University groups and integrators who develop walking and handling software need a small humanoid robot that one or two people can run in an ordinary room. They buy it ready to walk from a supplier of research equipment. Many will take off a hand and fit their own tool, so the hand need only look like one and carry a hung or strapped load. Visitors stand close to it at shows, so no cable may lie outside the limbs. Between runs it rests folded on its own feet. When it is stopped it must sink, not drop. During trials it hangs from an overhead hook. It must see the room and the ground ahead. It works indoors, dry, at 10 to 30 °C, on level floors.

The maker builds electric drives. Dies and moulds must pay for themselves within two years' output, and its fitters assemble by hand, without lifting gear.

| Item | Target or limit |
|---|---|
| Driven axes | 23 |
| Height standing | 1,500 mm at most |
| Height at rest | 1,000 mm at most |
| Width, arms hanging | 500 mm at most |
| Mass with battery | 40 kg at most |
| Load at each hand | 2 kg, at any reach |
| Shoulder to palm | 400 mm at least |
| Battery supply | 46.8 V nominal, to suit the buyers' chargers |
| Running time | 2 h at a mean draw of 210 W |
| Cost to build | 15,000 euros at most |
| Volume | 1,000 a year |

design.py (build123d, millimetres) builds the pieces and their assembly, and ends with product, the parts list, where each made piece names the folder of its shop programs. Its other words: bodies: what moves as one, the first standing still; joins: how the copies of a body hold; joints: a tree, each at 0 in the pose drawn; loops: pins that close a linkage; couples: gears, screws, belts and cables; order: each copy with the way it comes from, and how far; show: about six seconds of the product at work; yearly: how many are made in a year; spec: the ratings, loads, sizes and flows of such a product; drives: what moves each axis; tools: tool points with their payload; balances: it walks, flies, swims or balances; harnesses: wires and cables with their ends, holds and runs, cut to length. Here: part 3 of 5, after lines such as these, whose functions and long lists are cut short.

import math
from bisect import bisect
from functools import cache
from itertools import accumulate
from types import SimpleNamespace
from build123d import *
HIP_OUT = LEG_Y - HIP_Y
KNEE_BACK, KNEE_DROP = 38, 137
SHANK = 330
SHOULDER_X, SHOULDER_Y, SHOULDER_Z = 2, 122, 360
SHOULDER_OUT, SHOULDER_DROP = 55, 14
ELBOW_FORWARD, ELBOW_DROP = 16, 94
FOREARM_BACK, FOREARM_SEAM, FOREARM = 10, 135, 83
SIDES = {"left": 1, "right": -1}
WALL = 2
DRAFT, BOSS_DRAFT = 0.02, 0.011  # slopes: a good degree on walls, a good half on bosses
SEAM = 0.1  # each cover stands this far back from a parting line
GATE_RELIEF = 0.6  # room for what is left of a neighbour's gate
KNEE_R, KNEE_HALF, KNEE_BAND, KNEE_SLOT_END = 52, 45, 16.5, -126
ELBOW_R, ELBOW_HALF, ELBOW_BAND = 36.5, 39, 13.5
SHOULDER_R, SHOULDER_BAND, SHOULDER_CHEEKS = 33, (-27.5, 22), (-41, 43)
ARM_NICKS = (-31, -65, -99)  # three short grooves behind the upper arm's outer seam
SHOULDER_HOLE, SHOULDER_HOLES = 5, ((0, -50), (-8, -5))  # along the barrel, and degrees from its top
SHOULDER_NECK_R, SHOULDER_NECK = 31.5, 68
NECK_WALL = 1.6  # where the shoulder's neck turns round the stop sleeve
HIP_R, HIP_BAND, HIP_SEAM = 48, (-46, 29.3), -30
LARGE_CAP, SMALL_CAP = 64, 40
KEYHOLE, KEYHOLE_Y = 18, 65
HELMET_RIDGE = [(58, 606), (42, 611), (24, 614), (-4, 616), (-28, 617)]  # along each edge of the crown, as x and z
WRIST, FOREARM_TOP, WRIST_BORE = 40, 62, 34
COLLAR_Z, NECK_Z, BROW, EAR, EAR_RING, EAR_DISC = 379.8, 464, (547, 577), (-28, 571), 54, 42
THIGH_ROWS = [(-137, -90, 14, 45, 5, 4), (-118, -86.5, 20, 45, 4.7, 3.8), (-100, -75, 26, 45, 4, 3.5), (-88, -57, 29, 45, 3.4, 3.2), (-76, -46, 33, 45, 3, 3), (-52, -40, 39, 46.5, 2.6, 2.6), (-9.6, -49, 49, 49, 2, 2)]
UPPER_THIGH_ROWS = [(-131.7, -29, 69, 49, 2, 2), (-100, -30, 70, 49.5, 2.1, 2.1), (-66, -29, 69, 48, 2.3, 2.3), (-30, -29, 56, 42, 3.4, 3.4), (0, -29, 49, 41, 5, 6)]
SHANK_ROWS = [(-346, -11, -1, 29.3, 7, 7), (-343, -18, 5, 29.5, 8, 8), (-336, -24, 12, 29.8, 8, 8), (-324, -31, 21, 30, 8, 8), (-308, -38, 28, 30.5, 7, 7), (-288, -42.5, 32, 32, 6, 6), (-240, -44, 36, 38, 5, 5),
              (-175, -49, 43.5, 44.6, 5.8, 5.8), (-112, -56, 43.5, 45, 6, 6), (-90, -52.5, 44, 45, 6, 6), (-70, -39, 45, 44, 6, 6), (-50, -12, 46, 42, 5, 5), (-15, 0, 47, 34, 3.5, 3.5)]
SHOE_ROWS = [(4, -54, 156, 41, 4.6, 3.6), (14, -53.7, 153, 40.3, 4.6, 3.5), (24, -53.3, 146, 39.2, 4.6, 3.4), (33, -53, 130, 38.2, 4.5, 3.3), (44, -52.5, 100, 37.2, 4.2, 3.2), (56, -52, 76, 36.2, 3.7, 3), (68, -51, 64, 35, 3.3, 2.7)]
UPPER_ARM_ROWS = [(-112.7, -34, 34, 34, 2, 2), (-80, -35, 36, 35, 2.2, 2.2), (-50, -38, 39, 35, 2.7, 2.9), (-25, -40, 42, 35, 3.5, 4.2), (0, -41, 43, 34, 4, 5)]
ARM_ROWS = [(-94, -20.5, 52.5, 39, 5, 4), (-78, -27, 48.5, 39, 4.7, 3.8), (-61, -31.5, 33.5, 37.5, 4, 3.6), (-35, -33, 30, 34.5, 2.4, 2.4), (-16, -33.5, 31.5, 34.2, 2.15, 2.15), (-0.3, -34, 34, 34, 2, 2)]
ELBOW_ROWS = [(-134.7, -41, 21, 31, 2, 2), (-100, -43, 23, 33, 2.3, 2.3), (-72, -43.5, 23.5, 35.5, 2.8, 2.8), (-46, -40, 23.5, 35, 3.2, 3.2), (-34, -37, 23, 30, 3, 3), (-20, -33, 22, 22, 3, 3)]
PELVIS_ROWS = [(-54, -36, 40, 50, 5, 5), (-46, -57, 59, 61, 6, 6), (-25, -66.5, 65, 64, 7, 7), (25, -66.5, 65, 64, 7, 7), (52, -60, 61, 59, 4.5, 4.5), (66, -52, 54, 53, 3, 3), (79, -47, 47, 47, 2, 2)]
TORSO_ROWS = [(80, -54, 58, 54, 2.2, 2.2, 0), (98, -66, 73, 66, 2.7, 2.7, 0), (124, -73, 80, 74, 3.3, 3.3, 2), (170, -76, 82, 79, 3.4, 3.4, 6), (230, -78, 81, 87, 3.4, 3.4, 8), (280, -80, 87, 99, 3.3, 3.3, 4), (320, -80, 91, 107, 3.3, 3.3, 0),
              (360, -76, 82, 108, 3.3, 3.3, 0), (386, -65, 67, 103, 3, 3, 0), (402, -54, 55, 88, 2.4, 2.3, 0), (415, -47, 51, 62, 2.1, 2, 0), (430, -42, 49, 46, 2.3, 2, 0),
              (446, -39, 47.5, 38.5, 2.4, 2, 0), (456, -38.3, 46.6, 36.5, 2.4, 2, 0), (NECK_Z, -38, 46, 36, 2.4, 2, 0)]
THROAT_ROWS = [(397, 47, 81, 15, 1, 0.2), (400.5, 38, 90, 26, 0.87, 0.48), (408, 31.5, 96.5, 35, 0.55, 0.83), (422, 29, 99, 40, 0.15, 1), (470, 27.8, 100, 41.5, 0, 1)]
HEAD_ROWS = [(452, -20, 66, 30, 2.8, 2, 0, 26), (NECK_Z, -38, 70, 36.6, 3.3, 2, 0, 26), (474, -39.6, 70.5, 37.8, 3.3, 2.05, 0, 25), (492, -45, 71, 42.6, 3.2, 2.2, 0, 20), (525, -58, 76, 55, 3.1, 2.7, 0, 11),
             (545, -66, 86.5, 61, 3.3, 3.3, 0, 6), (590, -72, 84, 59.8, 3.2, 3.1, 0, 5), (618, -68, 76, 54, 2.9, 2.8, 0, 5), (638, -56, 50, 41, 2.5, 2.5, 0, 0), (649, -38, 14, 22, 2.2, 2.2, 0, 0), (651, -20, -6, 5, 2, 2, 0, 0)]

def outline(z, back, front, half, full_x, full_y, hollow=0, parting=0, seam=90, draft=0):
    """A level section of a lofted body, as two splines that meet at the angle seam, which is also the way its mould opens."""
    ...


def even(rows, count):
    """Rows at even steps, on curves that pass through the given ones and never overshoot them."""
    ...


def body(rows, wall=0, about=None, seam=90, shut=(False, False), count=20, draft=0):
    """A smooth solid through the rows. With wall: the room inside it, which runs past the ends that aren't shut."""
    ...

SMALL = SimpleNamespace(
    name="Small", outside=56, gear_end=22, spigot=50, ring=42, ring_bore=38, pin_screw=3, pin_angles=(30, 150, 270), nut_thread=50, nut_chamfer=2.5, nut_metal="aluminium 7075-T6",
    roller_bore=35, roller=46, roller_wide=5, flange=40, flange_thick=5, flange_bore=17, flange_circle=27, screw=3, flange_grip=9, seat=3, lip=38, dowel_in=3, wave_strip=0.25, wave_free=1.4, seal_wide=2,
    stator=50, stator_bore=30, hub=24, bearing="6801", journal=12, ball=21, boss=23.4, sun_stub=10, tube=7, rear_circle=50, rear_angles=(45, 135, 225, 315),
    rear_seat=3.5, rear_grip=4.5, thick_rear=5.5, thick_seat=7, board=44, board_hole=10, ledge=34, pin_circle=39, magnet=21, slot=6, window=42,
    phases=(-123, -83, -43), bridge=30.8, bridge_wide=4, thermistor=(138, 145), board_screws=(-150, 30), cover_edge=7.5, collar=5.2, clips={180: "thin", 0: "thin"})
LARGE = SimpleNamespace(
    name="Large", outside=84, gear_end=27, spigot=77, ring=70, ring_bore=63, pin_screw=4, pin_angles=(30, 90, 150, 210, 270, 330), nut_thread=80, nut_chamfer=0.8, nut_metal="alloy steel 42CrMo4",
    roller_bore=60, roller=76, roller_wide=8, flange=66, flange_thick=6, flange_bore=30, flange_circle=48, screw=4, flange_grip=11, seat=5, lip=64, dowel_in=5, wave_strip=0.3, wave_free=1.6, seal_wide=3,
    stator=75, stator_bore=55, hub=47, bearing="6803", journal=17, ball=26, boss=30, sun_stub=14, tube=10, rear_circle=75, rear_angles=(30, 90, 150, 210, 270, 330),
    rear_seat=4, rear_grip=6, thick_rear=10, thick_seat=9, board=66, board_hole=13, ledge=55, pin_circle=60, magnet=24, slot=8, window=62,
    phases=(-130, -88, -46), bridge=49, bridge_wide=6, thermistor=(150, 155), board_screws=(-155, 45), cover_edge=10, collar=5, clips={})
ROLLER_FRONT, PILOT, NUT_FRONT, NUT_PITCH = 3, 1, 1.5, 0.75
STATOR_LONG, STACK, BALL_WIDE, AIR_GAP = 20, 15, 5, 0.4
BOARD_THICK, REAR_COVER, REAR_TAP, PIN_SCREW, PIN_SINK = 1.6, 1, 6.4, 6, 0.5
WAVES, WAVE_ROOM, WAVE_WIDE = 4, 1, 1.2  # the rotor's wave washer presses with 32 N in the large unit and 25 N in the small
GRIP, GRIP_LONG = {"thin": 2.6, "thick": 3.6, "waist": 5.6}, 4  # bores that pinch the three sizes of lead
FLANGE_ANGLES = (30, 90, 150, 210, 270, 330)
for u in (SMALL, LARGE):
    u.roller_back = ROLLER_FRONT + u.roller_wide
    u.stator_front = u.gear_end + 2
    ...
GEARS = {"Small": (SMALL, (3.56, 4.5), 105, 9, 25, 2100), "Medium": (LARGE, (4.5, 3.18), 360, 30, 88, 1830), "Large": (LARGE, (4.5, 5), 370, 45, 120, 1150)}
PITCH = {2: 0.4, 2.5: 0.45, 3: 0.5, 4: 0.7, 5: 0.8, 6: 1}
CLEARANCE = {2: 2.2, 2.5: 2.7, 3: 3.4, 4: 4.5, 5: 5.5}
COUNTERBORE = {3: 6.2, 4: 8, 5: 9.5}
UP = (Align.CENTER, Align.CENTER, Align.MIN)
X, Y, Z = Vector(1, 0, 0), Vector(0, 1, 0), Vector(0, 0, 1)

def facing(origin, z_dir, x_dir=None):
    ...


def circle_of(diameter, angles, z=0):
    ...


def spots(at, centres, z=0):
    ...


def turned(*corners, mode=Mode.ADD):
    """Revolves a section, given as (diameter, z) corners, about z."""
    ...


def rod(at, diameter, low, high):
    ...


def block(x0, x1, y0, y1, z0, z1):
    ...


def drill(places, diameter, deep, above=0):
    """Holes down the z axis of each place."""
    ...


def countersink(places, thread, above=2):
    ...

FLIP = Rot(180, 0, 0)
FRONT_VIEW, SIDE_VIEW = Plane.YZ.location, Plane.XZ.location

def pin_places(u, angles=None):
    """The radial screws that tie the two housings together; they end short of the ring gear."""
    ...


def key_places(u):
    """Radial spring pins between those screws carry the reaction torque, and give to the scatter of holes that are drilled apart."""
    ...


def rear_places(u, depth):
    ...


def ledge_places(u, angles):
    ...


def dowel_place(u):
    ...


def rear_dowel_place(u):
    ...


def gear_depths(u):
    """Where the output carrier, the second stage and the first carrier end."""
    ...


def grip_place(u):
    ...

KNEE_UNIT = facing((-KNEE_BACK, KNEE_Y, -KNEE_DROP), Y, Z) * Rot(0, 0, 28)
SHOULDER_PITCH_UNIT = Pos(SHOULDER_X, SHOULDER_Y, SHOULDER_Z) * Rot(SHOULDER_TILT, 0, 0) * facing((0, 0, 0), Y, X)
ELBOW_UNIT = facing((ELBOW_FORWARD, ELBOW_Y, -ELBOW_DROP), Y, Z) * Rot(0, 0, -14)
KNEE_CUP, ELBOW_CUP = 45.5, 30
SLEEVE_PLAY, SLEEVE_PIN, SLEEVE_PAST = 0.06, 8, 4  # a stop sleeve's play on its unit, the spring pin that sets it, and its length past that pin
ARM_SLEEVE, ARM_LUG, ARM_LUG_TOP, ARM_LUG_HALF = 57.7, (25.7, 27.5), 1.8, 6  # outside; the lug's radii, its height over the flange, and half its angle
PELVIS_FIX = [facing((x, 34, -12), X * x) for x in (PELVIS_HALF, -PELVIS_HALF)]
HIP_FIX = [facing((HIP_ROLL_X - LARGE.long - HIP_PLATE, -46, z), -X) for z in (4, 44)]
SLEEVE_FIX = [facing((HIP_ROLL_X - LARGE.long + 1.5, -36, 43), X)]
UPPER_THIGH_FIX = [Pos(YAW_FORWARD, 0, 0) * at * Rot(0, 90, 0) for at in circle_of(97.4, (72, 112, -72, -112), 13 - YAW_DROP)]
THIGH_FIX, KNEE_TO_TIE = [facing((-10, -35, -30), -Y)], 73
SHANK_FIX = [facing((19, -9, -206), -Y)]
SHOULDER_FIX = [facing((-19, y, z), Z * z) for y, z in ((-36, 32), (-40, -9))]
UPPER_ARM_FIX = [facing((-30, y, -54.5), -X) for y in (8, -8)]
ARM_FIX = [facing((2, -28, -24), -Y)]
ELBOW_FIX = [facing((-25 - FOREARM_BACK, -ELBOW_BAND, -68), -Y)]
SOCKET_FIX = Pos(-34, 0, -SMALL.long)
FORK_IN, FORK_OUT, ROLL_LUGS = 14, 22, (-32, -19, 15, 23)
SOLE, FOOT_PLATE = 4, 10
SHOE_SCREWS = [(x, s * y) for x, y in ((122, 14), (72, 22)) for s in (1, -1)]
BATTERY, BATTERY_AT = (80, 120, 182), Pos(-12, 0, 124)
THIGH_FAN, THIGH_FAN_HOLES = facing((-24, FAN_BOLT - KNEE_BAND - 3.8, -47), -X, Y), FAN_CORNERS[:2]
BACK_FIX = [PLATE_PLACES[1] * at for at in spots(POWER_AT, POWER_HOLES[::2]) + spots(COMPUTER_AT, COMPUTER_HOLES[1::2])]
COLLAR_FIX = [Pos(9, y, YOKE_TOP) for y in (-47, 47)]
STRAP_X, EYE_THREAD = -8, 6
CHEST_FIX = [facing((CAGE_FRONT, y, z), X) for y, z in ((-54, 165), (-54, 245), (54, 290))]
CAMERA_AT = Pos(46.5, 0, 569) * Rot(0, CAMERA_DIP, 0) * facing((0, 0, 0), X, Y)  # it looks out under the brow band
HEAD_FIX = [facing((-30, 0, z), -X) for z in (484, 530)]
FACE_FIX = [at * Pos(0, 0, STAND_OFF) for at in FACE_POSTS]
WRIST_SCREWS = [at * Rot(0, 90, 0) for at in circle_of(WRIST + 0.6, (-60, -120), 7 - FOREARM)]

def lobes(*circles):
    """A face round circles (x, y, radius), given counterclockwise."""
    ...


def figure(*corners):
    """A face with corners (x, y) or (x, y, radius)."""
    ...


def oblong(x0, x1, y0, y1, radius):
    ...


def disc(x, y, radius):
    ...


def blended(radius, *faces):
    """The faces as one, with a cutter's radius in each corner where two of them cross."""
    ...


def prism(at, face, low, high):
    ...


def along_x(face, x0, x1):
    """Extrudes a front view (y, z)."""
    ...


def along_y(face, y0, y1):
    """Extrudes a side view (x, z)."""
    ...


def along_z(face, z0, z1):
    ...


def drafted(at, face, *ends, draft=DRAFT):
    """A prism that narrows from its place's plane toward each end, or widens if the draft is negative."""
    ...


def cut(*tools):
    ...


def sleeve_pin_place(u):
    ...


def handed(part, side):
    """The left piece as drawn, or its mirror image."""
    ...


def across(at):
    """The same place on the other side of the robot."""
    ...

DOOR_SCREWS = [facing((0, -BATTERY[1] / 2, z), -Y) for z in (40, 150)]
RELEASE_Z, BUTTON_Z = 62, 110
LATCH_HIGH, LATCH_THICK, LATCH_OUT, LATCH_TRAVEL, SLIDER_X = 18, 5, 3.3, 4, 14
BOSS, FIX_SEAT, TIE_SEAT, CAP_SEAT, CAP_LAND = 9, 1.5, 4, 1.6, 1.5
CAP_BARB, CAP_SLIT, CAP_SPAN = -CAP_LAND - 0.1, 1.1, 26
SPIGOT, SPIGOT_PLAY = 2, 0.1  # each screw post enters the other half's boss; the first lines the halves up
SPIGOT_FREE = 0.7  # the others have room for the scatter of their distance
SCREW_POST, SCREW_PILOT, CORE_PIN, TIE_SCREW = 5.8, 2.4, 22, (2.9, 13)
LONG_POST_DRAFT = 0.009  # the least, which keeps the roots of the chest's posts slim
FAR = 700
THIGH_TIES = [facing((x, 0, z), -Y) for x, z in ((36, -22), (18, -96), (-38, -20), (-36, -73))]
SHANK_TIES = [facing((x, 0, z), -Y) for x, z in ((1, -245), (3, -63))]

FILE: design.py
UPPER_ARM_TIES = [facing((0, 25.5, z), -X) for z in (-33.5, -41)]
ARM_TIES = [facing((x, 0, z), -Y) for x, z in ((21, -20), (21, -34), (-22, -34))]
ELBOW_TIES = [facing((x - FOREARM_BACK, 0, -60), -Y) for x in (-12, 12)]
TORSO_TIES = [facing((0, y, z), -X) for y, z in ((55, 102), (-55, 102), (73, 200), (84, 268))]
KNEE_CAPS = [facing((-KNEE_BACK, s * (KNEE_HALF - CAP_SEAT), -KNEE_DROP), Y * s) for s in (1, -1)]
ELBOW_CAPS = [facing((ELBOW_FORWARD, s * (ELBOW_HALF - CAP_SEAT), -ELBOW_DROP), Y * s) for s in (1, -1)]
SHOULDER_CAPS = [facing((x - math.copysign(CAP_SEAT, x), 0, 0), X * x) for x in SHOULDER_CHEEKS[::-1]]
ANKLE_SCREWS = [facing((0, s * FORK_OUT, -SHANK), Y * s) for s in (1, -1)]
ANKLE_SEAT, BATTERY_PLAY = 4.5, 1.4
HIP_PARTING = Pos(HIP_SEAM, 0, 0) * FRONT_VIEW
SHOULDER_PARTING = [(-FAR, SHOULDER_DROP), (-50, SHOULDER_DROP), (-34, 0), (FAR, 0)]  # y and z: from the neck's axis down to the barrel's
SHOULDER_DRILLED = [Pos(x, 0, 0) * Rot(angle, 0, 0) * Pos(0, 0, SHOULDER_R + 3) for x, angle in SHOULDER_HOLES]
CROTCH, FLOOR_END = (SHOULDER_BAND[0] - 0.7, SHOULDER_BAND[1] + 0.7), 23.5
SOCKET_FACE = SHOULDER_OUT - SHOULDER_NECK - 0.6


def taper(at, diameter, low, high, draft=BOSS_DRAFT):
    """A drafted pin or boss, which grows from low to high."""
    return at * Solid.make_cone(diameter / 2, diameter / 2 + draft * (high - low), high - low, Plane.XY.offset(low))


def bosses(fixes=(), ties=(), draft=BOSS_DRAFT):
    return [taper(at, BOSS, 0, 120) for at in fixes] + [taper(at, BOSS, 0, 120).fuse(taper(at * FLIP, SCREW_POST, -1, 120, draft)) for at in ties]


def pilot_hole(at, room):
    """Cores a screw post out, down to the wall if the pin can be so long."""
    reach = min(deep for spot, _ in room.find_intersection_points(at.z_axis) if (deep := (at.position - spot).dot(at.z_axis.direction)) > 0)
    deep = min(int(reach) - 1, CORE_PIN)
    return taper(at, SCREW_PILOT - 2 * BOSS_DRAFT * deep, -deep, 1)


def screw_holes(fixes=(), ties=(), room=None):
    wells = [taper(at, CLEARANCE[3], 0, TIE_SEAT + 1).fuse(taper(at, COUNTERBORE[3], TIE_SEAT, 120)) for at in ties]
    wells = [well.fuse(pilot_hole(at, room)) for well, at in zip(wells, ties)] if room else wells
    return wells + [rod(at, CLEARANCE[3], -1, FIX_SEAT + 1).fuse(taper(at, COUNTERBORE[3], FIX_SEAT, 120)) for at in fixes]


def cap_lands(places, cap):
    return [rod(at, cap + 3, -CAP_LAND, 10) for at in places]


def cap_seats(places, cap, past=1):
    return [rod(at, cap + 0.4, 0, 10).fuse(rod(at, cap - 3.6, -CAP_LAND - past, 1)) for at in places]


def interlock(ties, direction):
    """Gives the half that lies toward direction its spigots, or their sockets."""
    for k, at in enumerate(ties):
        tip = at * Pos(0, 0, SPIGOT) * FLIP
        post = SCREW_POST - 2 * BOSS_DRAFT * (SPIGOT - 1)
        if at.z_axis.direction.dot(direction) > 0:
            cut(taper(tip, post + (SPIGOT_FREE if k else SPIGOT_PLAY), 0, SPIGOT + 1, 2 * DRAFT))
        else:
            add(taper(tip, post, SPIGOT_PLAY, SPIGOT).cut(taper(at, SCREW_PILOT + 0.5, -1, SPIGOT)))


def half(shell, direction, beyond=0, ties=()):
    """What lies on one side of the parting plane."""
    with BuildPart() as p:
        add(shell)
        add(facing((0, 0, 0), direction) * block(-FAR, FAR, -FAR, FAR, beyond, FAR), mode=Mode.INTERSECT)
        interlock(ties, direction)
    return p.part


def cup_ribs(centre, radius, rim):
    """Ribs in an inner cover that centre it on its frame's cup, and take a knock at the joint straight to the frame."""
    tip, root = (Wire.make_polygon([(x, y, z) for x, z in ((near, -thick), (radius + 20, -thick), (radius + 20, thick), (near, thick))]) for y, near, thick in ((rim, radius + 0.25, 0.5), (rim - 30, radius - 0.1, 0.85)))
    return [Pos(centre.X, 0, centre.Z) * Rot(0, angle, 0) * Solid.make_loft([tip, root], ruled=True) for angle in (0, 45, 90, 135, 175)]


def cap_slits(reach):
    """Between a cap's disc and its hoop; the mould's two slides form them."""
    return [block(*sorted((s * 9, s * reach)), -CAP_SPAN / 2, CAP_SPAN / 2, -CAP_SLIT, 0) for s in (1, -1)]


def make_cap(diameter):
    """A thin hoop hangs free on two sides, and bends there to let its barbs behind the cover's land."""
    skirt = diameter - 4
    with BuildPart() as p:
        turned((skirt - 1, CAP_BARB), (skirt + 1.6, CAP_BARB), (skirt + 1.6, CAP_BARB - 0.3), (skirt, CAP_BARB - 1), (skirt - 1, CAP_BARB - 1))
        add(block(-diameter, diameter, -3, 3, -5, 0), mode=Mode.INTERSECT)
        turned((0, CAP_SEAT + 0.4), (diameter - 1.6, CAP_SEAT + 0.4), (diameter, CAP_SEAT - 0.4), (diameter, 0), (skirt, 0), (skirt, CAP_BARB - 1), (skirt - 2.4, CAP_BARB - 1), (skirt - 2.4, 0), (0, 0))
        cut(*cap_slits(diameter))
    return p.part


def knee_slot():
    return along_y(figure((40, KNEE_SLOT_END), (-33, KNEE_SLOT_END), (-62, -70), (-110, -70), (-110, -200), (40, -200)), -KNEE_BAND - 0.8, KNEE_BAND + 0.8)


def slot_bevels(centre, lean, radius, edge, wide, end):
    """The bright rim along both sides of a joint's slot; above the joint it leans with the cover."""
    rim = lambda r, y: (Plane.XZ.offset(-y) * lobes((centre.X, centre.Z, r), (centre.X + lean, centre.Z + 27, r))).outer_wire()
    bevel = block(-110, 60, edge, edge + wide, -200, end).cut(Solid.make_loft([rim(radius - 1.5, edge), rim(radius + 0.7, edge + wide)], ruled=True))
    return [bevel, bevel.mirror(Plane.XZ)]


def knee_bevels():
    return slot_bevels(KNEE_UNIT.position, 7.5, KNEE_R, KNEE_BAND + 0.7, 4.5, KNEE_SLOT_END)


def knee_end_bevel():
    """The rim runs on across the slot's end, and fades out toward the cheeks."""
    wedge = lambda y: Wire.make_polygon([(16.5 - DRAFT * abs(y) + dx, y, KNEE_SLOT_END + dz) for dx, dz in ((0, -0.2), (8, -0.2), (8, 6), (3.4, 6))])
    return Solid.make_loft([wedge(y) for y in (-KNEE_HALF, 0, KNEE_HALF)], ruled=True)


def thigh_vents():
    """The fan's intake; the air leaves round the knee."""
    middle = THIGH_FAN.position.Z
    return [along_x(figure((0, z - 2.2), (16, z - 1.8, 1.6), (16, z + 1.8, 1.6), (0, z + 2.2), (-16, z + 1.8, 1.6), (-16, z - 1.8, 1.6)), -60, -30) for z in (middle + 7 * k for k in range(-2, 3))]


@cache
def thigh_shell():
    skin, room = (body(THIGH_ROWS, wall, about="y", draft=DRAFT) for wall in (0, WALL))
    with BuildPart() as p:
        add(skin)
        cut(room.cut(*bosses(THIGH_FIX, THIGH_TIES), *cap_lands(KNEE_CAPS, LARGE_CAP), *cup_ribs(KNEE_UNIT.position, KNEE_CUP, -20)))
        cut(knee_slot(), *knee_bevels(), knee_end_bevel(), *thigh_vents(), *screw_holes(THIGH_FIX, THIGH_TIES, room), *cap_seats(KNEE_CAPS, LARGE_CAP))
    return p.part


def make_outer_thigh_cover(side):
    return handed(half(thigh_shell(), Y, ties=THIGH_TIES), side)


def make_inner_thigh_cover(side):
    return handed(half(thigh_shell(), -Y, ties=THIGH_TIES), side)


def hip_opening():
    return along_x(disc(0, 0, HIP_R + 2), -60, HIP_BAND[1] + 0.7).fuse(block(-60, HIP_BAND[1] + 0.7, -60, 60, -35, 60))


@cache
def upper_thigh_shell():
    skin, room = (body(UPPER_THIGH_ROWS, wall, about="x", draft=DRAFT) for wall in (0, WALL))
    pads = [Solid.extrude(rod(at, BOSS, -3.7, 0).faces().sort_by(at.z_axis)[0], (0, math.copysign(6, at.position.Y), 0)) for at in UPPER_THIGH_FIX]
    with BuildPart() as p:
        add(skin)
        cut(room.cut(*pads))
        cut(hip_opening())
    return p.part


def make_upper_thigh_cover(side):
    """Each leg takes a left and a right half."""
    with BuildPart() as p:
        add(half(upper_thigh_shell(), Y * SIDES[side]))
        drill(UPPER_THIGH_FIX, CLEARANCE[3], 4)
        countersink(UPPER_THIGH_FIX, 3)
    return p.part


def knee_room(more):
    """Flares at both sides into the bevel round the thigh's cheeks."""
    r = KNEE_R + 1.2 + more
    side = [(r + 0.4, 36 - 0.4 * more), (r + 24, 60 - 0.4 * more), (0, 60 - 0.4 * more)]
    return Solid.revolve(Face(Wire.make_polygon([(r, 0), *side, *[(x, -y) for x, y in side[::-1]]])), 360, Axis.Y).rotate(Axis.Y, -90)


def shank_openings():
    """For the ankle, between the two cheeks that hide the rods, and for the frame below the knee."""
    heel = figure((-60, 20.5 - SHANK), (-14, 20.5 - SHANK), (14, 25 - SHANK), (60, 25 - SHANK), (60, -SHANK - 30), (-60, -SHANK - 30))
    return [drafted(SIDE_VIEW, heel, -26.6, 26.6, draft=2 * DRAFT), drafted(SIDE_VIEW, figure((-22.7, -58.7), (40.7, -58.7), (40.7, -10), (-22.7, -10)), -KNEE_BAND - 1, 10, draft=2 * DRAFT)]


def ankle_screw_holes():
    return [rod(at, CLEARANCE[4], -1, 9).fuse(taper(at, 10, ANKLE_SEAT, 20)) for at in ANKLE_SCREWS]


@cache
def shank_shell():
    skin, room = body(SHANK_ROWS, count=48, draft=DRAFT), body(SHANK_ROWS, WALL, shut=(True, False), count=48, draft=DRAFT)
    with BuildPart() as p:
        add(skin)
        cut(room.cut(knee_room(WALL), *bosses(SHANK_FIX, SHANK_TIES)))
        cut(knee_room(0), *shank_openings())
        add([taper(at, 13, 0, 6) for at in ANKLE_SCREWS])
        cut(*screw_holes(SHANK_FIX, SHANK_TIES, room), *ankle_screw_holes())
    return p.part


def make_outer_shank_cover(side):
    return handed(half(shank_shell(), Y, ties=SHANK_TIES), side)


def make_inner_shank_cover(side):
    return handed(half(shank_shell(), -Y, ties=SHANK_TIES), side)

def shoe_opening():
    """The collar: rising toward the heel, and close under the shank's cheeks."""
    return along_y(figure((-70, 90), (-70, 55), (-36, 50, 60), (-2, 40, 40), (37, 42, 24), (90, 72), (90, 90)), -50, 50)


def make_shoe():
    posts, room = spots(Pos(), SHOE_SCREWS, SOLE + FOOT_PLATE), body(SHOE_ROWS, WALL)
    with BuildPart() as p:
        add(body(SHOE_ROWS))
        cut(room.cut(*[taper(at, SCREW_POST, 0, 70) for at in posts]))
        cut(shoe_opening(), *[pilot_hole(at * FLIP, room) for at in posts])
    return p.part


def hip_drum(inset, past=0):
    """The drum and the gusset over its frame, both widest at the seam."""
    back, front = (x - HIP_SEAM for x in HIP_BAND)
    drum = drafted(HIP_PARTING, disc(0, 0, HIP_R - inset), back + inset, front + past, draft=BOSS_DRAFT)
    drum = drum.fillet(11 - inset, [drum.edges().sort_by(Axis.X)[0]])
    gusset = figure((-70, -0.5 + 1.3 * inset), (-30, -32.5 + 1.3 * inset), (0, 0), (0, 38.4 - inset), (-41.5, 54.7 - inset), (-70, 54.7 - inset))
    lug = figure((-70, 0), (-31.3 - inset, 0), (-31.3 - inset, 42.2 - inset), (-70, 42.2 - inset))
    return drum.fuse(drafted(HIP_PARTING, gusset, inset - 14.5, 5.5 - inset, draft=BOSS_DRAFT), drafted(HIP_PARTING, lug, 12.7 - inset, draft=BOSS_DRAFT))


def hip_gaps():
    """Toward the pelvis the drum is open for its frame."""
    side, plate = figure((-80, -60), (-HIP_OUT - PILOT, -60), (-HIP_OUT - PILOT, 80), (-80, 80)), figure((-60, -12.5), (-42.2, -12.5), (-42.2, 14), (-40, 21.4), (-42.2, 22.5), (-42.2, 80), (-60, 80))
    return [along_x(side, -80, 80), drafted(Pos(HIP_FIX[0].position.X, 0, 0) * FRONT_VIEW, plate, 120, draft=-BOSS_DRAFT)]


@cache
def hip_shell():
    start, front, snug = HIP_SEAM + 10, HIP_BAND[1] + 1, LARGE.outside / 2 + 0.15
    rib = Solid.make_loft([Wire.make_polygon([(x, y, z) for y, z in ((tip, -thick), (HIP_R, -thick), (HIP_R, thick), (tip, thick))]) for x, tip, thick in ((start, snug + 0.55, 0.5), (front, snug, 1.05))], ruled=True)
    with BuildPart() as p:
        add(hip_drum(0))
        cut(hip_drum(WALL, 0.5).cut(*bosses(HIP_FIX + SLEEVE_FIX), *[Rot(a, 0, 0) * rib for a in (0, 90, 205, 270)]))
        cut(*hip_gaps(), *screw_holes(HIP_FIX + SLEEVE_FIX))
    return p.part


def make_hip_cover(side):
    return handed(half(hip_shell(), -X, -HIP_SEAM), side)


def make_hip_sleeve(side):
    return handed(half(hip_shell(), X, HIP_SEAM), side)


def hip_passage():
    return along_y(disc(0, 0, LARGE.outside / 2 + 0.5), -80, 80)


@cache
def pelvis_shell():
    fixes = PELVIS_FIX + [across(at) for at in PELVIS_FIX]
    with BuildPart() as p:
        add(body(PELVIS_ROWS, seam=0, shut=(True, False), draft=DRAFT))
        cut(body(PELVIS_ROWS, WALL, seam=0, shut=(True, False), draft=DRAFT).cut(*bosses(fixes)))
        cut(hip_passage(), *screw_holes(fixes))
    return p.part


def make_front_pelvis_cover():
    return half(pelvis_shell(), X)


def pelvis_vents():
    """In at the fan, and out beside each hip's unit."""
    return [along_x(lobes((y - wide, z, 2), (y + wide, z, 2)), -80, -60) for y, wide in ((0, 15), (45, 3), (-45, 3)) for z in range(-14, 15, 7)]


def make_rear_pelvis_cover():
    with BuildPart() as p:
        add(half(pelvis_shell(), -X))
        cut(*pelvis_vents())
    return p.part


def shoulder_neck(inset):
    back, front = SHOULDER_BAND
    r, lift = SHOULDER_NECK_R, SHOULDER_DROP
    middle, wide = (back + front) / 2, (front - back) / 2
    # Sections from the chest outward: y, bottom, top, half width, its middle, fullness, height of the seam.
    sections = [(-SHOULDER_NECK, lift - r, lift + r, r, 0, 2, lift), (-57, lift - r, lift + r - 0.3, r, 0, 2.1, lift), (-46, -17, 44, 27.4, -2.4, 3, 11),
                (-35, -19.5, 42, wide - 0.1, middle, 7, 2), (-24, -23, 39.5, wide - 0.2, middle, 9, 0), (-12, -24.5, 36.8, wide - 0.2, middle, 9, 0), (2, -26, 32.4, wide - 0.2, middle, 9, 0)]
    walls = [inset * NECK_WALL / WALL] * 2 + [inset] * (len(sections) - 2)
    return Solid.make_loft([facing((x, 0, 0), Y, Z) * outline(y - inset / 4 * (y == -SHOULDER_NECK), low + wall, high - wall, w - wall, n, n, 0, seam, seam=0, draft=DRAFT)
                            for y, low, high, w, x, n, seam, wall in even([(*section, wall) for section, wall in zip(sections, walls)], 20)])


def under_shoulder_seam():
    return along_x(figure(*SHOULDER_PARTING, (FAR, -FAR), (-FAR, -FAR)), -FAR, FAR)


@cache
def shoulder_moulding(mode):
    back, front = SHOULDER_BAND
    ends = drafted(Pos(), figure((back, -40), (front, -40), (front, 40), (back, 40)), -40, 40, draft=BOSS_DRAFT)
    with BuildPart() as p:
        add([shoulder_neck(0), along_x(disc(0, 0, SHOULDER_R), back - 1, front + 1) & ends])
        cut(shoulder_neck(WALL).cut(*bosses(SHOULDER_FIX)))
        cut(along_x(disc(0, 0, SHOULDER_R - WALL), back - 1, front + 1))
        cut(*screw_holes(SHOULDER_FIX))
        add(under_shoulder_seam(), mode=mode)
    return p.part


def make_top_shoulder_cover(side):
    with BuildPart() as p:
        add(shoulder_moulding(Mode.SUBTRACT))
        drill(SHOULDER_DRILLED, SHOULDER_HOLE, 10)
    return handed(p.part, side)


def make_bottom_shoulder_cover(side):
    return handed(shoulder_moulding(Mode.INTERSECT), side)


def arm_pad_window(more):
    """Highest where the covers part."""
    x, low, top = 24 + more, -82 - more, -50 + more
    return along_y(figure((-x, low, 9 + more), (0, low - 0.4), (x, low, 9 + more), (x, top, 9 + more), (0, top + 0.4), (-x, top, 9 + more)), -50, 0)


@cache
def upper_arm_skins():
    return [body(UPPER_ARM_ROWS, wall, about="x", seam=0, draft=DRAFT) for wall in (0, WALL)]


def crotch_section(more):
    """What the fork leaves free for the shoulder, seen from the front."""
    return blended(1.5, disc(0, 0, SHOULDER_R + 1 + more), figure((50, 50), (-50, 50), (-50, -49 - more), (-8, -33 - more), (0, -17 - more), (50, -17 - more)))


def crotch():
    return drafted(FRONT_VIEW, crotch_section(0.1), *CROTCH, draft=BOSS_DRAFT)


@cache
def upper_arm_shell():
    skin, room = upper_arm_skins()
    high, low = (at.position for at in UPPER_ARM_TIES)
    web = drafted(Pos(1, 0, 0) * FRONT_VIEW, figure((low.Y - 1.4, low.Z), (low.Y + 1.4, low.Z), (high.Y + 1.4, high.Z), (high.Y - 1.4, high.Z)), 60, draft=-BOSS_DRAFT)  # joins the two screw posts
    with BuildPart() as p:
        add(skin)
        cut(room.cut(web, *bosses(UPPER_ARM_FIX, UPPER_ARM_TIES), *cap_lands(SHOULDER_CAPS, SMALL_CAP)))
        cut(crotch(), arm_pad_window(0), *screw_holes(UPPER_ARM_FIX, UPPER_ARM_TIES, room), *cap_seats(SHOULDER_CAPS, SMALL_CAP))
        for z in ARM_NICKS:
            spot, out = max(skin.find_intersection_points(Axis((-19, 0, z), Y)), key=lambda hit: hit[0].Y)
            cut(rod(facing(spot + out * 1.2, out.cross(Z)), 4, -12, 12))
    return p.part


def fork_floor():
    """A tapering shelf in the rear cover, which reaches into the front one, right up to the frame."""
    end, long = Pos(FLOOR_END, 0, 0) * FRONT_VIEW, -70
    shelf = drafted(end, crotch_section(1.7), long, draft=-BOSS_DRAFT).cut(drafted(end, crotch_section(0.7), long, draft=BOSS_DRAFT), block(-FAR, FAR, -FAR, FAR, 0, FAR))
    inside = lambda wall, x0, x1: body(UPPER_ARM_ROWS, wall, about="x", seam=0, draft=DRAFT) & (shelf & block(x0, x1, -45, 45, -FAR, 0))
    return [inside(WALL - 0.6, -FAR, 0), inside(WALL + 0.3, 0, FAR)]


def make_front_upper_arm_cover(side):
    return handed(half(upper_arm_shell(), X, ties=UPPER_ARM_TIES), side)


def make_rear_upper_arm_cover(side):
    with BuildPart() as p:
        add([half(upper_arm_shell(), -X, ties=UPPER_ARM_TIES), *fork_floor()])
    return handed(p.part, side)


def make_arm_pad(side):
    """The black rubbing pad that faces the chest."""
    skin, room = upper_arm_skins()
    with BuildPart() as p:
        add(skin)
        add(arm_pad_window(-0.05), mode=Mode.INTERSECT)
        cut(room)
    return handed(p.part, side)


def elbow_slot():
    return along_y(figure((60, -41), (20, -41), (-40, -90), (-40, -140), (60, -140)), -ELBOW_BAND - 0.7, ELBOW_BAND + 0.7)


def elbow_bevels():
    return slot_bevels(ELBOW_UNIT.position, -10, ELBOW_R + 0.3, ELBOW_BAND + 0.6, 3.5, 16 - ELBOW_DROP)


@cache
def arm_shell():
    skin, room = (body(ARM_ROWS, wall, about="y", draft=DRAFT) for wall in (0, WALL))
    with BuildPart() as p:
        add(skin)
        cut(room.cut(*bosses(ARM_FIX, ARM_TIES), *cap_lands(ELBOW_CAPS, SMALL_CAP), *cup_ribs(ELBOW_UNIT.position, ELBOW_CUP, -20)))
        cut(elbow_slot(), *elbow_bevels(), *screw_holes(ARM_FIX, ARM_TIES, room), *cap_seats(ELBOW_CAPS, SMALL_CAP))
    return p.part


def make_outer_arm_cover(side):
    return handed(half(arm_shell(), Y, ties=ARM_TIES), side)


def make_inner_arm_cover(side):
    return handed(half(arm_shell(), -Y, ties=ARM_TIES), side)


def elbow_swing(more):
    """What the arm's cheeks sweep."""
    shoulder = figure((-50, -31 - more), (-15, -33 - more), (1.5 - more, -37 - more), (50 - more, -121 - more), (50, 0), (-50, 0))
    return drafted(SIDE_VIEW, disc(0, 0, ELBOW_R + 0.9 + more), -50, 50, draft=-BOSS_DRAFT).fuse(drafted(SIDE_VIEW, shoulder, -50, 50, draft=-BOSS_DRAFT))


def elbow_openings():
    """For the frame, and for its tongue that shows in front."""
    wide = ELBOW_BAND + 0.4
    return [drafted(SIDE_VIEW, figure((-33.2, -55), (14, -55), (14, -15), (-33.2, -15)), -wide, wide), along_x(figure((-wide, -80, 7), (0, -80.3), (wide, -80, 7), (wide, -33), (-wide, -33)), 8, 50)]


@cache
def elbow_shell():
    room = body(ELBOW_ROWS, WALL, draft=DRAFT)
    blade = figure((0, -0.6), (40, -1), (40, 1), (0, 0.6), (-40, 1), (-40, -1))
    ribs = [along_x(Pos(0, z) * blade, -60, 40).cut(rod(Pos(-FOREARM_BACK, 0, z), SMALL.outside + 2 * SPIGOT_PLAY, -5, 5)) for z in (-91, -121)]  # close round the forearm's unit
    with BuildPart() as p:
        add(body(ELBOW_ROWS, draft=DRAFT))
        cut(room.cut(elbow_swing(WALL), *bosses(ELBOW_FIX, ELBOW_TIES), *ribs))
        cut(elbow_swing(0), *screw_holes(ELBOW_FIX, ELBOW_TIES, room))
        cut(*elbow_openings())
    return p.part


def make_outer_elbow_cover(side):
    return handed(half(elbow_shell(), Y, ties=ELBOW_TIES), side)


def make_inner_elbow_cover(side):
    return handed(half(elbow_shell(), -Y, ties=ELBOW_TIES), side)


CUFF, CUFF_SPIGOT, CUFF_BORE, STEM, STEM_LONG = 10, 13, 20, 24, 22
PALM_ROWS = [(-80, -19, 40, 8, 4, 4), (-68, -22, 41, 11.5, 3.4, 3.4), (-46, -23, 39, 14, 2.8, 2.8), (-26, -21, 29, 16, 2.3, 2.3), (-CUFF, -19.2, 20, 17.8, 2, 2)]
# Thumb and fingers: radius, then root, knuckles and tip.
FINGERS = [
    (9, (19, -3, -32), (34, -8, -56), (40, -14, -78), (34, -20, -98)),
    (7, (31, 0, -70), (32, 0, -102), (35, -5, -122), (40, -14, -134)),
    (7, (17, 0, -70), (17.5, 0, -105), (20, -6, -127), (25, -16, -139)),
    (6.7, (3, 0, -70), (3, 0, -103), (5, -6, -124), (10, -16, -136)),
    (6.2, (-11, 0, -70), (-11, -1, -97), (-9.5, -6, -114), (-6, -15, -125))]


def finger(radius, *joints):
    """Tapering bones with flattened sides, a little fuller at each knuckle, and a round tip."""
    joints, sections = [Vector(joint) for joint in joints], []
    bones = [(b - a).normalized() for a, b in zip(joints, joints[1:])]
    for k, bone in enumerate(bones):
        sections += [(joints[k] + (joints[k + 1] - joints[k]) * t, bone if t else bone + bones[max(k - 1, 0)], radius * (1 - 0.06 * (k + t)) - 0.2 * (t > 0)) for t in (0, 0.33, 0.67)]
    tip = radius * (1 - 0.06 * len(bones)) - 0.2
    sections += [(joints[-1] + bones[-1] * tip * math.sin(a), bones[-1], tip * math.cos(a)) for a in map(math.radians, (0, 28, 52, 74))]
    return Solid.make_loft([facing(at, way, Y.cross(way)) * outline(0, -0.92 * r, 0.92 * r, r, 2.4, 2.4) for at, way, r in sections])


def hand_core():
    """The seat of the cuff's stem, and the hollow that keeps the palm's walls even."""
    floor = -CUFF - STEM_LONG - 0.5
    hollow = Solid.make_loft([(Pos(0, 0, z) * lobes((x0, 0, r), (x1, 0, r))).outer_wire() for z, x0, x1, r in ((floor, -4.5, 4.5, 7), (-66, -3, 7.5, 3.5))], ruled=True)
    return rod(Pos(), STEM + 0.1, floor, 0).fuse(hollow)


@cache
def hand_body():
    with BuildPart() as p:
        add(body(PALM_ROWS, count=10))
        for digit in FINGERS:
            add(finger(*digit))
        cut(hand_core())
    return p.part


def make_hand(side):
    return handed(hand_body(), side)


def make_wrist_cuff():
    """The rubber hand is bonded to its stem."""
    spigot, end = WRIST_BORE - 0.1, -CUFF - STEM_LONG
    with BuildPart() as p:
        turned((CUFF_BORE, CUFF_SPIGOT), (spigot - 2, CUFF_SPIGOT), (spigot, CUFF_SPIGOT - 1), (spigot, 0), (WRIST + 2, 0), (WRIST + 3, -1), (WRIST + 3, 1 - CUFF), (WRIST + 1, -CUFF),
               (STEM, -CUFF), (STEM, end + 1), (STEM - 2, end), (CUFF_BORE, end))
        drill([Pos(0, 0, FOREARM) * at for at in WRIST_SCREWS], 3, 12)
    return p.part


@cache
def torso_skins():
    return [body(TORSO_ROWS, wall, seam=0, count=44, draft=DRAFT) for wall in (0, WALL + 0.5)]


def socket_face(more, s):
    corners = [(-SHOULDER_X, -2, 39), (1, -2, 38.9), (8, 40, 31.8), (-SHOULDER_X, 40, 32)]
    return lobes(*[(x, s * y, r + more) for x, y, r in corners[::s]])


def socket_window(more, s):
    return prism(SHOULDER_PITCH_UNIT if s > 0 else across(SHOULDER_PITCH_UNIT), socket_face(more, s), -58, 30)


def throat(more):
    """The round scoop in the front of the neck; the speaker's slot lies at its foot."""
    return body([(z - more * drop, back - more * spread, front + more * spread, wide + more * spread, 2.6, 2.6) for z, back, front, wide, drop, spread in THROAT_ROWS], seam=90, count=16)


@cache
def torso_shell():
    skin, room = torso_skins()
    with BuildPart() as p:
        add(skin)
        cut(room.cut(*bosses(BACK_FIX + COLLAR_FIX + [BATTERY_AT * at for at in DOOR_SCREWS], TORSO_TIES, LONG_POST_DRAFT), *[taper(at, SCREW_POST, 0, 70, LONG_POST_DRAFT) for at in CHEST_FIX], throat(WALL + 0.5)))
        cut(*screw_holes(BACK_FIX + COLLAR_FIX + [BATTERY_AT * at for at in DOOR_SCREWS], TORSO_TIES, room), *[pilot_hole(at * FLIP, room) for at in CHEST_FIX], throat(0))
    return p.part


def battery_face(more):
    """Passes the latches; highest where chest and back part."""
    (deep, _, high), parting = BATTERY, -BATTERY_AT.position.X
    x, low, top = deep / 2 + LATCH_OUT - 1 + more, -more, high + more
    return figure((-x, low, 7), (parting, low - 0.6), (x, low, 7), (x, top, 7), (parting, top + 0.6), (-x, top, 7))


def battery_way(more):
    return BATTERY_AT * along_y(battery_face(more), -150, 0)


def neckline(more):
    """All that lies above the collar's edge."""
    edge = figure((-FAR, COLLAR_Z + more), (34, COLLAR_Z + more), (100, COLLAR_Z + 22 + more), (100, FAR), (-FAR, FAR))
    return along_y(edge, -FAR, FAR)


@cache
def trunk():
    with BuildPart() as p:
        add(torso_shell())
        cut(neckline(0))
        cut(socket_window(0, 1), socket_window(0, -1))
        cut(battery_way(BATTERY_PLAY))
    return p.part


def make_chest_shell():
    return half(trunk(), X, ties=TORSO_TIES)


def vents():
    return [along_x(lobes((-22, z, 1.8), (22, z, 1.8)), -100, -72) for start in (170, 330) for z in range(start, start + 33, 8)]


def gate_relief(rim):
    """A notch in a top edge, under the gate of the cover above it."""
    return figure((-3, rim - GATE_RELIEF), (3, rim - GATE_RELIEF), (5, rim + 1), (-5, rim + 1))


def make_back_shell():
    with BuildPart() as p:
        add(half(trunk(), -X, ties=TORSO_TIES))
        cut(*vents(), along_x(gate_relief(COLLAR_Z), -FAR, 0))
    return p.part


def collar_slots():
    """Two keyholes for the lifting loops, whose round ends take a finger, and a slot for the speaker."""
    strap = lambda s, z: Pos(0, 0, z) * lobes(*[(STRAP_X, s * y, r + DRAFT * (z - 410)) for y, r in ((47, 4), (KEYHOLE_Y, 6))]).outer_wire()
    ends = [taper(Pos(STRAP_X, y, 0), KEYHOLE, 395, NECK_Z, DRAFT) for y in (KEYHOLE_Y, -KEYHOLE_Y)]
    return [*(Solid.make_loft([strap(s, 395), strap(s, NECK_Z)], ruled=True) for s in (1, -1)), *ends, along_z(lobes((49, -16, 2), (49, 16, 2)), 392, 406)]


def make_collar():
    with BuildPart() as p:
        add(torso_shell())
        add(neckline(2 * SEAM), mode=Mode.INTERSECT)
        cut(*collar_slots())
        cut(socket_window(0, 1), socket_window(0, -1))
    return p.part


def socket_mound(trunk_body, inset):
    """The flank with the round collar that rises from it, faced off under the shoulder's neck; about the pitch unit."""
    collar = taper(Pos(0, 0, SOCKET_FACE) * FLIP, 2 * (SHOULDER_NECK_R + 3 - inset), -1, 30, DRAFT)
    return (SHOULDER_PITCH_UNIT.inverse() * trunk_body).fuse(collar) & block(-50, 50, -50, 90, -56, SOCKET_FACE - inset)


def socket_outline(more):
    return drafted(Pos(0, 0, -58), socket_face(more, 1), 60, draft=BOSS_DRAFT)


def socket_bore():
    return taper(Pos(0, 0, SOCKET_FACE), ARM_SLEEVE + 0.4, -WALL - 1, 20, DRAFT)


def make_shoulder_socket(side):
    skin, room = torso_skins()
    with BuildPart() as p:
        add(socket_mound(skin, 0))
        cut(socket_mound(room, WALL).cut(taper(SOCKET_FIX, BOSS - 0.5, 0, 60)))
        add(socket_outline(0.1), mode=Mode.INTERSECT)
        cut(socket_bore(), *screw_holes([SOCKET_FIX]))
        if side == "right":
            cut(SHOULDER_PITCH_UNIT.inverse() * battery_way(BATTERY_PLAY).mirror(Plane.XZ))
    return handed(p.part, side)


def door_prism(face, draft):
    return drafted(BATTERY_AT * Pos(0, -50, 0) * SIDE_VIEW, face, 70, draft=draft)


def door_openings():
    """For the pack's release sliders and its power button."""
    return [door_prism(face, -DRAFT) for face in (lobes((-20, RELEASE_Z, 11.4), (20, RELEASE_Z, 11.4)), disc(0, BUTTON_Z, 7.4))]


def make_battery_door():
    """Screwed to the pack."""
    with BuildPart() as p:
        add(torso_shell())
        add(door_prism(battery_face(BATTERY_PLAY - GATE_RELIEF), BOSS_DRAFT), mode=Mode.INTERSECT)
        cut(*door_openings())
    return p.part


EAR_FACE, EAR_THICK, EAR_SEAT, EAR_SPIGOT, VISOR_JOINT = 62, 3.5, 0.5, 1.2, 545
HOOD_ROWS, FACE_ROWS, HELMET_ROWS = HEAD_ROWS[1:9], HEAD_ROWS[:7], HEAD_ROWS[5:]
BROW_LAND, BROW_PROUD = 0.6, 2.8
BROW_CORNERS = [(140, BROW[0] - 5), (140, BROW[1] - 1.5), (23, BROW[1] + 3, 4), (29, BROW[0] + 3, 6)]
# The face's three panes, each with the bevel that leads from it out to the brow; the front bevel is the depth camera's window, square to its view.
FACETS = [(facing((69.3, 0, 495), (1, 0, -0.035)), CAMERA_AT * Pos(0, 0, 45.5)),
          *((facing((56, s * 30, 495), (0.66, s * 0.73, -0.18)), facing((58, s * 38, 529), (0.4, s * 0.4, -0.82))) for s in (1, -1))]
CHIN = facing((20, 0, 452.5), (DRAFT, 0, -1))
EAR_PLACES = [facing((EAR[0], s * EAR_FACE, EAR[1]), Y * s) for s in (1, -1)]
HELMET_SCREWS = [at * Pos(0, 0, 2.7) for at in FACE_FIX]


def head_body(rows, wall=0):
    return body(rows, wall, seam=0, count=24, draft=DRAFT)


def dome(wall, rows=HELMET_ROWS):
    """The helmet's skin, drawn in all round by wall, or grown if that is negative; all but the skin itself run past the rim."""
    (rim, _, nose, cheek, *_), crown, middle = HELMET_ROWS[0], HELMET_ROWS[-1][0], 8
    inward = lambda x: x - wall * (x - middle) / (nose - middle)
    return body([(z - wall * (z - rim) / (crown - rim) - 0.3 * abs(wall) * (z == rim), inward(back), inward(front), wide * (1 - wall / cheek), *rest) for z, back, front, wide, *rest in rows], seam=0, draft=DRAFT)


def hood(more):
    """The matt back of the head, behind the glossy parts."""
    return along_y(figure((-120, 400), (27 + more, 400), (26 + more, NECK_Z + 6, 20), (6 + more, 545, 80), (4.5 + more, 603.5 + more, 34), (-120, 630.3 + more)), -120, 120)


def make_head_shell():
    """Runs on from the collar without a step. Each ear ring sits in a round rim, which a slide of the mould forms."""
    rims = [taper(at * FLIP, EAR_RING + 0.6, 0, 24, DRAFT).cut(taper(at, EAR_RING - 3.8 - 50 * DRAFT, -25, 1, DRAFT)) for at in EAR_PLACES]
    with BuildPart() as p:
        add([head_body(HOOD_ROWS), *rims])
        cut(head_body(HOOD_ROWS, WALL).cut(*bosses(HEAD_FIX)))
        cut(block(-FAR, FAR, -FAR, FAR, 0, NECK_Z + 2 * SEAM), *screw_holes(HEAD_FIX))
        add(hood(-SEAM), mode=Mode.INTERSECT)
    return p.part


def helmet_ridge(skin, s):
    """A ledge whose lower face runs out into the skin along the mould's pull."""
    hits = [max((spot for spot, _ in skin.find_intersection_points(Axis((x, 0, z), Y))), key=lambda spot: s * spot.Y) for x, z in HELMET_RIDGE]
    proud = [-0.4, *[1.1] * (len(hits) - 2), -0.4]
    return Solid.make_loft([Wire.make_polygon([spot + Vector(0, s * (out + y), z) for y, z in ((0, 0), (0.2, -8), (-4, -8), (-4, 2))]) for spot, out in zip(hits, proud)])


@cache
def helmet_moulding():
    skin = dome(0)
    land = dome(-BROW_LAND) & along_y(figure((100, 540), (100, BROW[1] + 4), (19, BROW[1] + 8, 8), (17, 540)), -80, 80)
    pads = [drafted(Pos(at.position) * Pos(0, math.copysign(4 + 10 * BOSS_DRAFT, at.position.Y), -10), oblong(-4.5, 4.5, -4, 4, 0.5), 70, draft=-BOSS_DRAFT) for at in FACE_FIX]
    with BuildPart() as p:
        add([skin, land, helmet_ridge(skin, 1), helmet_ridge(skin, -1)])
        cut(dome(WALL).cut(*pads))
        cut(hood(SEAM), block(-FAR, FAR, -FAR, FAR, 0, VISOR_JOINT + SEAM))
    return p.part


def make_helmet():
    with BuildPart() as p:
        add(helmet_moulding())
        drill(HELMET_SCREWS, CLEARANCE[3], 4)
        countersink(HELMET_SCREWS, 3)
    return p.part


def face_body(wall):
    outside = lambda at: at * block(-150, 150, -150, 150, -wall, 120)
    with BuildPart() as p:
        add(head_body(FACE_ROWS, wall))
        cut(outside(CHIN))
        for pane, bevel in FACETS:
            cut(outside(pane) & outside(bevel))
    return p.part


def chin_slot():
    return along_x(lobes((-4, 468, 2), (4, 468, 2)), 50, 90)


def jaw():
    """What the face leaves free for the neck."""
    return along_y(figure((-60, 440), (44, 440), (42, NECK_Z - 6.5), (34, NECK_Z - 4), (26, NECK_Z + 0.4), (-60, NECK_Z + 0.4)), -60, 60)


def make_face_piece():
    """The closed window of lidar and depth camera: an even wall from a polished mould, in dark-tinted polycarbonate that passes infrared."""
    with BuildPart() as p:
        add(face_body(0))
        cut(face_body(WALL))
        cut(hood(SEAM), block(-FAR, FAR, -FAR, FAR, VISOR_JOINT, FAR))
        cut(chin_slot(), jaw(), along_x(gate_relief(VISOR_JOINT), 0, FAR))
    return p.part


def brow_outline():
    """Rises toward its ends, which gives its edges their draft."""
    return along_y(figure(*BROW_CORNERS), -110, 110)


def make_brow_band():
    with BuildPart() as p:
        add(dome(-BROW_PROUD))
        add(brow_outline(), mode=Mode.INTERSECT)
        cut(dome(-BROW_LAND - 0.05))
    return p.part


def make_ear_ring():
    spigot = EAR_RING - 4
    with BuildPart() as p:
        turned((EAR_DISC - 6, -EAR_SPIGOT), (spigot, -EAR_SPIGOT), (spigot, 0), (EAR_RING, 0), (EAR_RING, 1), (EAR_RING - 5, EAR_THICK), (EAR_DISC + 1, EAR_THICK), (EAR_DISC + 0.2, EAR_THICK - 0.4),
               (EAR_DISC + 0.2, EAR_SEAT), (EAR_DISC - 6, EAR_SEAT))
    return p.part


def make_ear_disc():
    with BuildPart() as p:
        Cylinder(EAR_DISC / 2, EAR_THICK - EAR_SEAT, align=UP)
    return p.part


# ---------------------------------------------------------------- the parts list
PIECES, PLACES, BODIES = {}, {}, {"pelvis": []}
JOINS, JOINTS, COUPLES, DRIVES, LOOPS, TOOLS, HARNESSES = [], [], [], [], [], [], []
SILVER, BLACK, GLOSS = "#cfcfca metallic paint", "#1d1d1f matt paint", "#08080c gloss plastic"
MOULDED = "PC-ABS"


def made(name, material, finish, **more):
    PIECES[name] = dict(folder=name.lower().replace(" ", "_"), material=material, finish=finish, **more)
    return name


def bought(name, what, **more):
    PIECES[name] = dict(bought=what, **more)
    return name


def put(name, body_name, at):
    """One more copy of a piece, on that body."""
    PLACES.setdefault(name, []).append(at)
    copy = f"{name}-{len(PLACES[name])}"
    BODIES.setdefault(body_name, []).append(copy)
    return copy


def point(at, x=0, y=0, z=0):
    return [round(v, 4) for v in (at * Pos(x, y, z)).position]


def way(at, direction=Z):
    return [round(v, 6) for v in (at * Pos(direction)).position - at.position]


def step(copies, direction=None, travel=80):
    entry = {"put": [copies] if isinstance(copies, str) else list(copies)}
    return {**entry, "from": direction, "travel": travel} if direction else entry


def group(name, steps, direction, travel=80, then=None):
    """Builds aside and puts in; then: a second move, further out."""
    last = {"put": [f"@{name}"], "path": [[travel * v for v in direction], then]} if then else step(f"@{name}", direction, travel)
    return [{"group": name, "steps": steps}, last]


def screws(standard, thread, long, body_name, places, sunk=1):
    """A step that drives like screws, all from one side. Machine screws have a locking patch on the thread."""
    kind = {"ISO4762": "Cap screw", "ISO7380": "Button screw", "ISO10642": "Sunk screw", "TAPPING": "Tapping screw"}[standard]
    size = f"{'' if standard == 'TAPPING' else 'M'}{thread}x{long}"
    name = bought(f"{kind} {size}", f"{standard} {size}{' 12.9' if standard == 'ISO4762' else ''}", finish="blackened steel")
    return step([put(name, body_name, at) for at in places], way(places[0]), long + sunk)


def dowel(diameter, long, body_name, at):
    return put(bought(f"Dowel {diameter}x{long}", f"ISO2338 {diameter}x{long}"), body_name, at)


def cable_grip(slot, lead, body_name, at):
    return put(bought(f"Cable grip {slot}x{GRIP[lead]}", f"silicone sleeve {slot}x{GRIP[lead]}x{GRIP_LONG}", material="silicone", finish="grey rubber"), body_name, at)


def tapped(places, thread, deep):
    return [dict(male=False, d=thread, pitch=PITCH[thread], **{"from": point(at), "to": point(at, z=-deep)}) for at in places]


def stud(at, thread, long):
    return [{**hole, "male": True} for hole in tapped([at], thread, long)]

def joint_unit(name, gears, on, moves, at, output, sense=1, stop=None):
    """Builds one joint unit from its parts: the case rides on one body, the output on the next, the rotor on its own. stop: the name of its stop sleeve."""
    u, ratios, grams, *_ = GEARS[gears]
    size, rotor_body, out, back = u.name, f"{name} rotor", way(at), way(at, -Z)
    ratio, large, knee = round(ratios[0] * ratios[1], 1), u is LARGE, name.endswith("knee")
    motor = f"frameless inner-rotor motor {u.stator}x{STATOR_LONG}, 48 V, {'2.35 N m, 4550 rpm, 6.8 N m at 80 A' if large else '0.63 N m, 5950 rpm, 1.75 N m at 27 A'} peak, class H, with thermistor"
    reducer = f"two-stage planetary reducer set {u.ring} mm, {ratio}:1, hollow, greased"
    roller = f"sealed crossed roller bearing {u.roller_bore}x{u.roller}x{u.roller_wide}"
    steel, gear_steel = (dict(material=grade, finish="steel") for grade in ("bearing steel 100Cr6", "alloy steel 42CrMo4"))
    housing = put(made(f"{size} motor housing", "aluminium 6061-T6", "aluminium"), on, at)
    nose = dict(d=u.nut_thread, pitch=NUT_PITCH, **{"from": [0, 0, -u.nose - 0.5], "to": [0, 0, 1.6 - u.nose_back]})
    gear_housing = put(made(f"{size} gear housing", "aluminium 6061-T6", "aluminium", threads=[dict(male=True, **nose)]), on, at)
    nut = put(made(f"{size} bearing nut", u.nut_metal, "blackened steel" if large else "aluminium", threads=[dict(male=False, **nose)]), on, at)
    cover = put(made(f"{size} rear cover", "aluminium 5052-H32", "aluminium"), on, at)
    shaft = put(made(f"{size} rotor shaft", "steel C45", "steel"), rotor_body, at)
    flange = put(made(f"{size} output flange", "steel C45", "blackened steel"), moves, output)
    tube = put(made(f"{size} cable tube", "stainless steel 304", "stainless steel"), moves, output)
    board_at = at * Pos(0, 0, -u.board_depth) * FLIP
    board = put(made("Knee driver board" if knee else f"{size} driver board", "FR4", "green plastic"), on, board_at)
    insulator = put(made(f"{size} board insulator", "silicone", "grey rubber"), on, board_at)
    pad = put(made(f"{size} gap pad", "silicone", "grey rubber"), on, at)
    bush = put(made(f"{size} cable bush", "PA6", "white plastic"), on, board_at)
    grips = [cable_grip(u.tube, "thin" if knee else "waist" if name == "waist" else "thick", on, board_at * grip_place(u))] if large else []
    wave = put(bought(f"{size} wave washer", f"bearing preload wave washer for a {u.ball} mm bore, {32 if large else 25} N at {WAVE_ROOM} mm", material="spring steel", finish="steel", grams=0.22 if large else 0.15, flexible=True),
               on, at * Pos(0, 0, -u.gear_end - 1 - WAVE_ROOM / 2))
    seal = put(bought(f"{size} tube seal", f"lip seal {u.tube}x{u.sun_stub}x{u.seal_wide} without spring", material="rubber FKM", finish="brown rubber", grams=0.5 if large else 0.2), rotor_body, at)
    stator = put(bought(f"{size} stator", motor, material="copper", finish="copper", grams=275 if large else 145), on, at)
    rotor = put(bought(f"{size} rotor", motor, finish="nickel", grams=65 if large else 25), rotor_body, at)
    ring_gear = put(bought(f"{gears} ring gear", reducer, grams=round(0.25 * grams), **gear_steel), on, at)
    sun = put(bought(f"{gears} sun", reducer, grams=round(0.04 * grams), **gear_steel), rotor_body, at)
    holes = tapped(circle_of(u.flange_circle, FLANGE_ANGLES, -u.carrier_front), u.screw, gear_depths(u)[0] - u.carrier_front)
    carrier = put(bought(f"{gears} planet carrier", reducer, grams=round(0.71 * grams), threads=holes, **gear_steel), moves, output)
    outer = put(bought(f"{size} crossed roller outer ring", roller, grams=58 if large else 13, **steel), on, at)
    inner = put(bought(f"{size} crossed roller inner ring", roller, grams=36 if large else 11, **steel), moves, output)
    rotor_magnet = put(bought(f"{size} rotor encoder magnet", f"encoder ring magnet {u.magnet + 8} mm on a {u.journal} mm hub", finish="dark grey plastic", grams=4), rotor_body, at)
    code_disc = put(bought(f"{size} code disc", f"reflective code disc {u.magnet - 0.8:g} mm on a {u.tube} mm hub, one sine wave a turn", material="aluminium 6061-T6", finish="polished aluminium", grams=0.5), moves, output)
    grommet = put(bought(f"{size} grommet", f"nylon edge grommet {u.tube - 2}x{u.tube - 1}", material="PA6", finish="black plastic", grams=0.1), moves, output)
    balls = [[put(bought(f"Bearing {u.bearing} {part} ring", f"BEARING {u.bearing}"), owner, at * Pos(0, 0, -depth)) for part, owner in (("outer", on), ("inner", rotor_body))] for depth in (u.wall_back - 1, u.front_ball)]
    pin = dowel(u.screw, u.dowel_in + 2 * u.flange_thick - ROLLER_FRONT, moves, output * dowel_place(u) * Pos(0, 0, -u.flange_thick - u.dowel_in))
    rear_pin = dowel(3, 8, on, at * rear_dowel_place(u) * Pos(0, 0, -4))
    spring_pin = lambda long: bought(f"Spring pin {u.pin_screw}x{long}", f"slotted spring pin ISO 8752 {u.pin_screw}x{long}", material="spring steel", finish="blackened steel")
    key_spots = key_places(u)[1:] if stop else key_places(u)
    keys, stop_steps = [put(spring_pin(PIN_SCREW), on, at * spot * FLIP) for spot in key_spots], []
    if stop:
        sleeve, long_key = frame(stop, on, at), put(spring_pin(SLEEVE_PIN), on, at * sleeve_pin_place(u) * FLIP)
        JOINS.extend([[sleeve, housing, "glue"], *([long_key, case, "press"] for case in (sleeve, housing, gear_housing))])
        stop_steps = [step(sleeve, out, 32), step(long_key, way(at * sleeve_pin_place(u)), 12)]
    JOINS.extend([[stator, housing, "glue"], [stator, board, "solder"], [rotor, shaft, "glue"], [sun, shaft, "glue"], [ring_gear, gear_housing, "glue"], [rotor_magnet, shaft, "glue"], [tube, carrier, "glue"], [code_disc, tube, "glue"],
                  [gear_housing, housing, "glue"], [bush, board, "glue"], [pad, cover, "glue"], [outer, gear_housing, "glue"], [nut, gear_housing, "glue"], [seal, shaft, "press"],
                  [balls[0][0], housing, "glue"], [balls[0][1], shaft, "press"], [balls[1][1], shaft, "press"], *([grip, bush, "press"] for grip in grips),
                  [grommet, tube, "press"], [inner, flange, "press"], [inner, carrier, "press"], [pin, flange, "press"], [rear_pin, housing, "press"], *([key, case, "press"] for key in keys for case in (housing, gear_housing))])
    steps = [
        step(housing), step(stator, out, 40),
        *group(f"{name} rotor", [step(shaft), step(seal, out, 14), step(rotor, out, 20), step(balls[0], back, 10), step(balls[1], out, 8)], out, 40),
        step(wave, out, 20), step(gear_housing, out, 20), step([ring_gear, sun, carrier], out, 36),
        *[step(key, way(at * spot), 10) for key, spot in zip(keys, key_spots)],
        *[screws("ISO10642", u.pin_screw, PIN_SCREW, on, [at * spot]) for spot in pin_places(u)],
        step([outer, inner], out, 12), step(nut, out, 12), *stop_steps, step(flange, out, 8), step(pin, out, 12), step(tube, out, 60), step(grommet, out, 14),
        step(rotor_magnet, back, 12), step(code_disc, back, 12), step(insulator, back, 8), step(board, back, 8), step(bush, back, 12), *[step(grip, back, 8) for grip in grips],
        screws("ISO4762", 2, 6, on, [at * spot * Pos(0, 0, BOARD_THICK) for spot in ledge_places(u, u.board_screws)]),
        step(rear_pin, back, 6), *group(f"{name} rear cover", [step(cover), step(pad, out, 5)], back, 8)]
    JOINTS.append(dict(name=rotor_body, type="hinge", on=on, moves=rotor_body, at=point(at, z=-u.stator_front - STATOR_LONG / 2), axis=out))
    COUPLES.append(dict(follows=rotor_body, drive=name, ratio=sense * ratio, between=[sun, carrier], unit=True))
    return SimpleNamespace(name=name, u=u, gears=gears, at=at, output=output, housing=housing, on=on, moves=moves, steps=steps, board=board, board_at=board_at, bush=bush, grip=grips and grips[0], cover=f"@{name} rear cover", plugged={}, motor=[stator, rotor])


def drive(unit, name, share=1, **more):
    *_, rated, peak, speed = GEARS[unit.gears]
    DRIVES.append(dict(joint=name, by=unit.motor, rated=round(rated * share), peak=round(peak * share), speed=speed, brake=False, **more))


def rear_screws(unit, seat=None, sideways=()):
    """Two steps, one for each side of the unit; sideways: where each comes from, if something stands behind."""
    u = unit.u
    seat, count = seat or u.rear_seat, len(u.rear_angles) // 2
    places = sorted(rear_places(u, u.long + seat), key=lambda spot: spot.position.X)
    steps = [screws("ISO7380", u.screw, round(seat + u.rear_grip), unit.on, [unit.at * spot for spot in some], (8 if u is LARGE else 5) if sideways else 1) for some in (places[:count], places[count:])]
    return [dict(put=s["put"], path=[[s["travel"] * v for v in s["from"]], then]) for s, then in zip(steps, sideways)] or steps
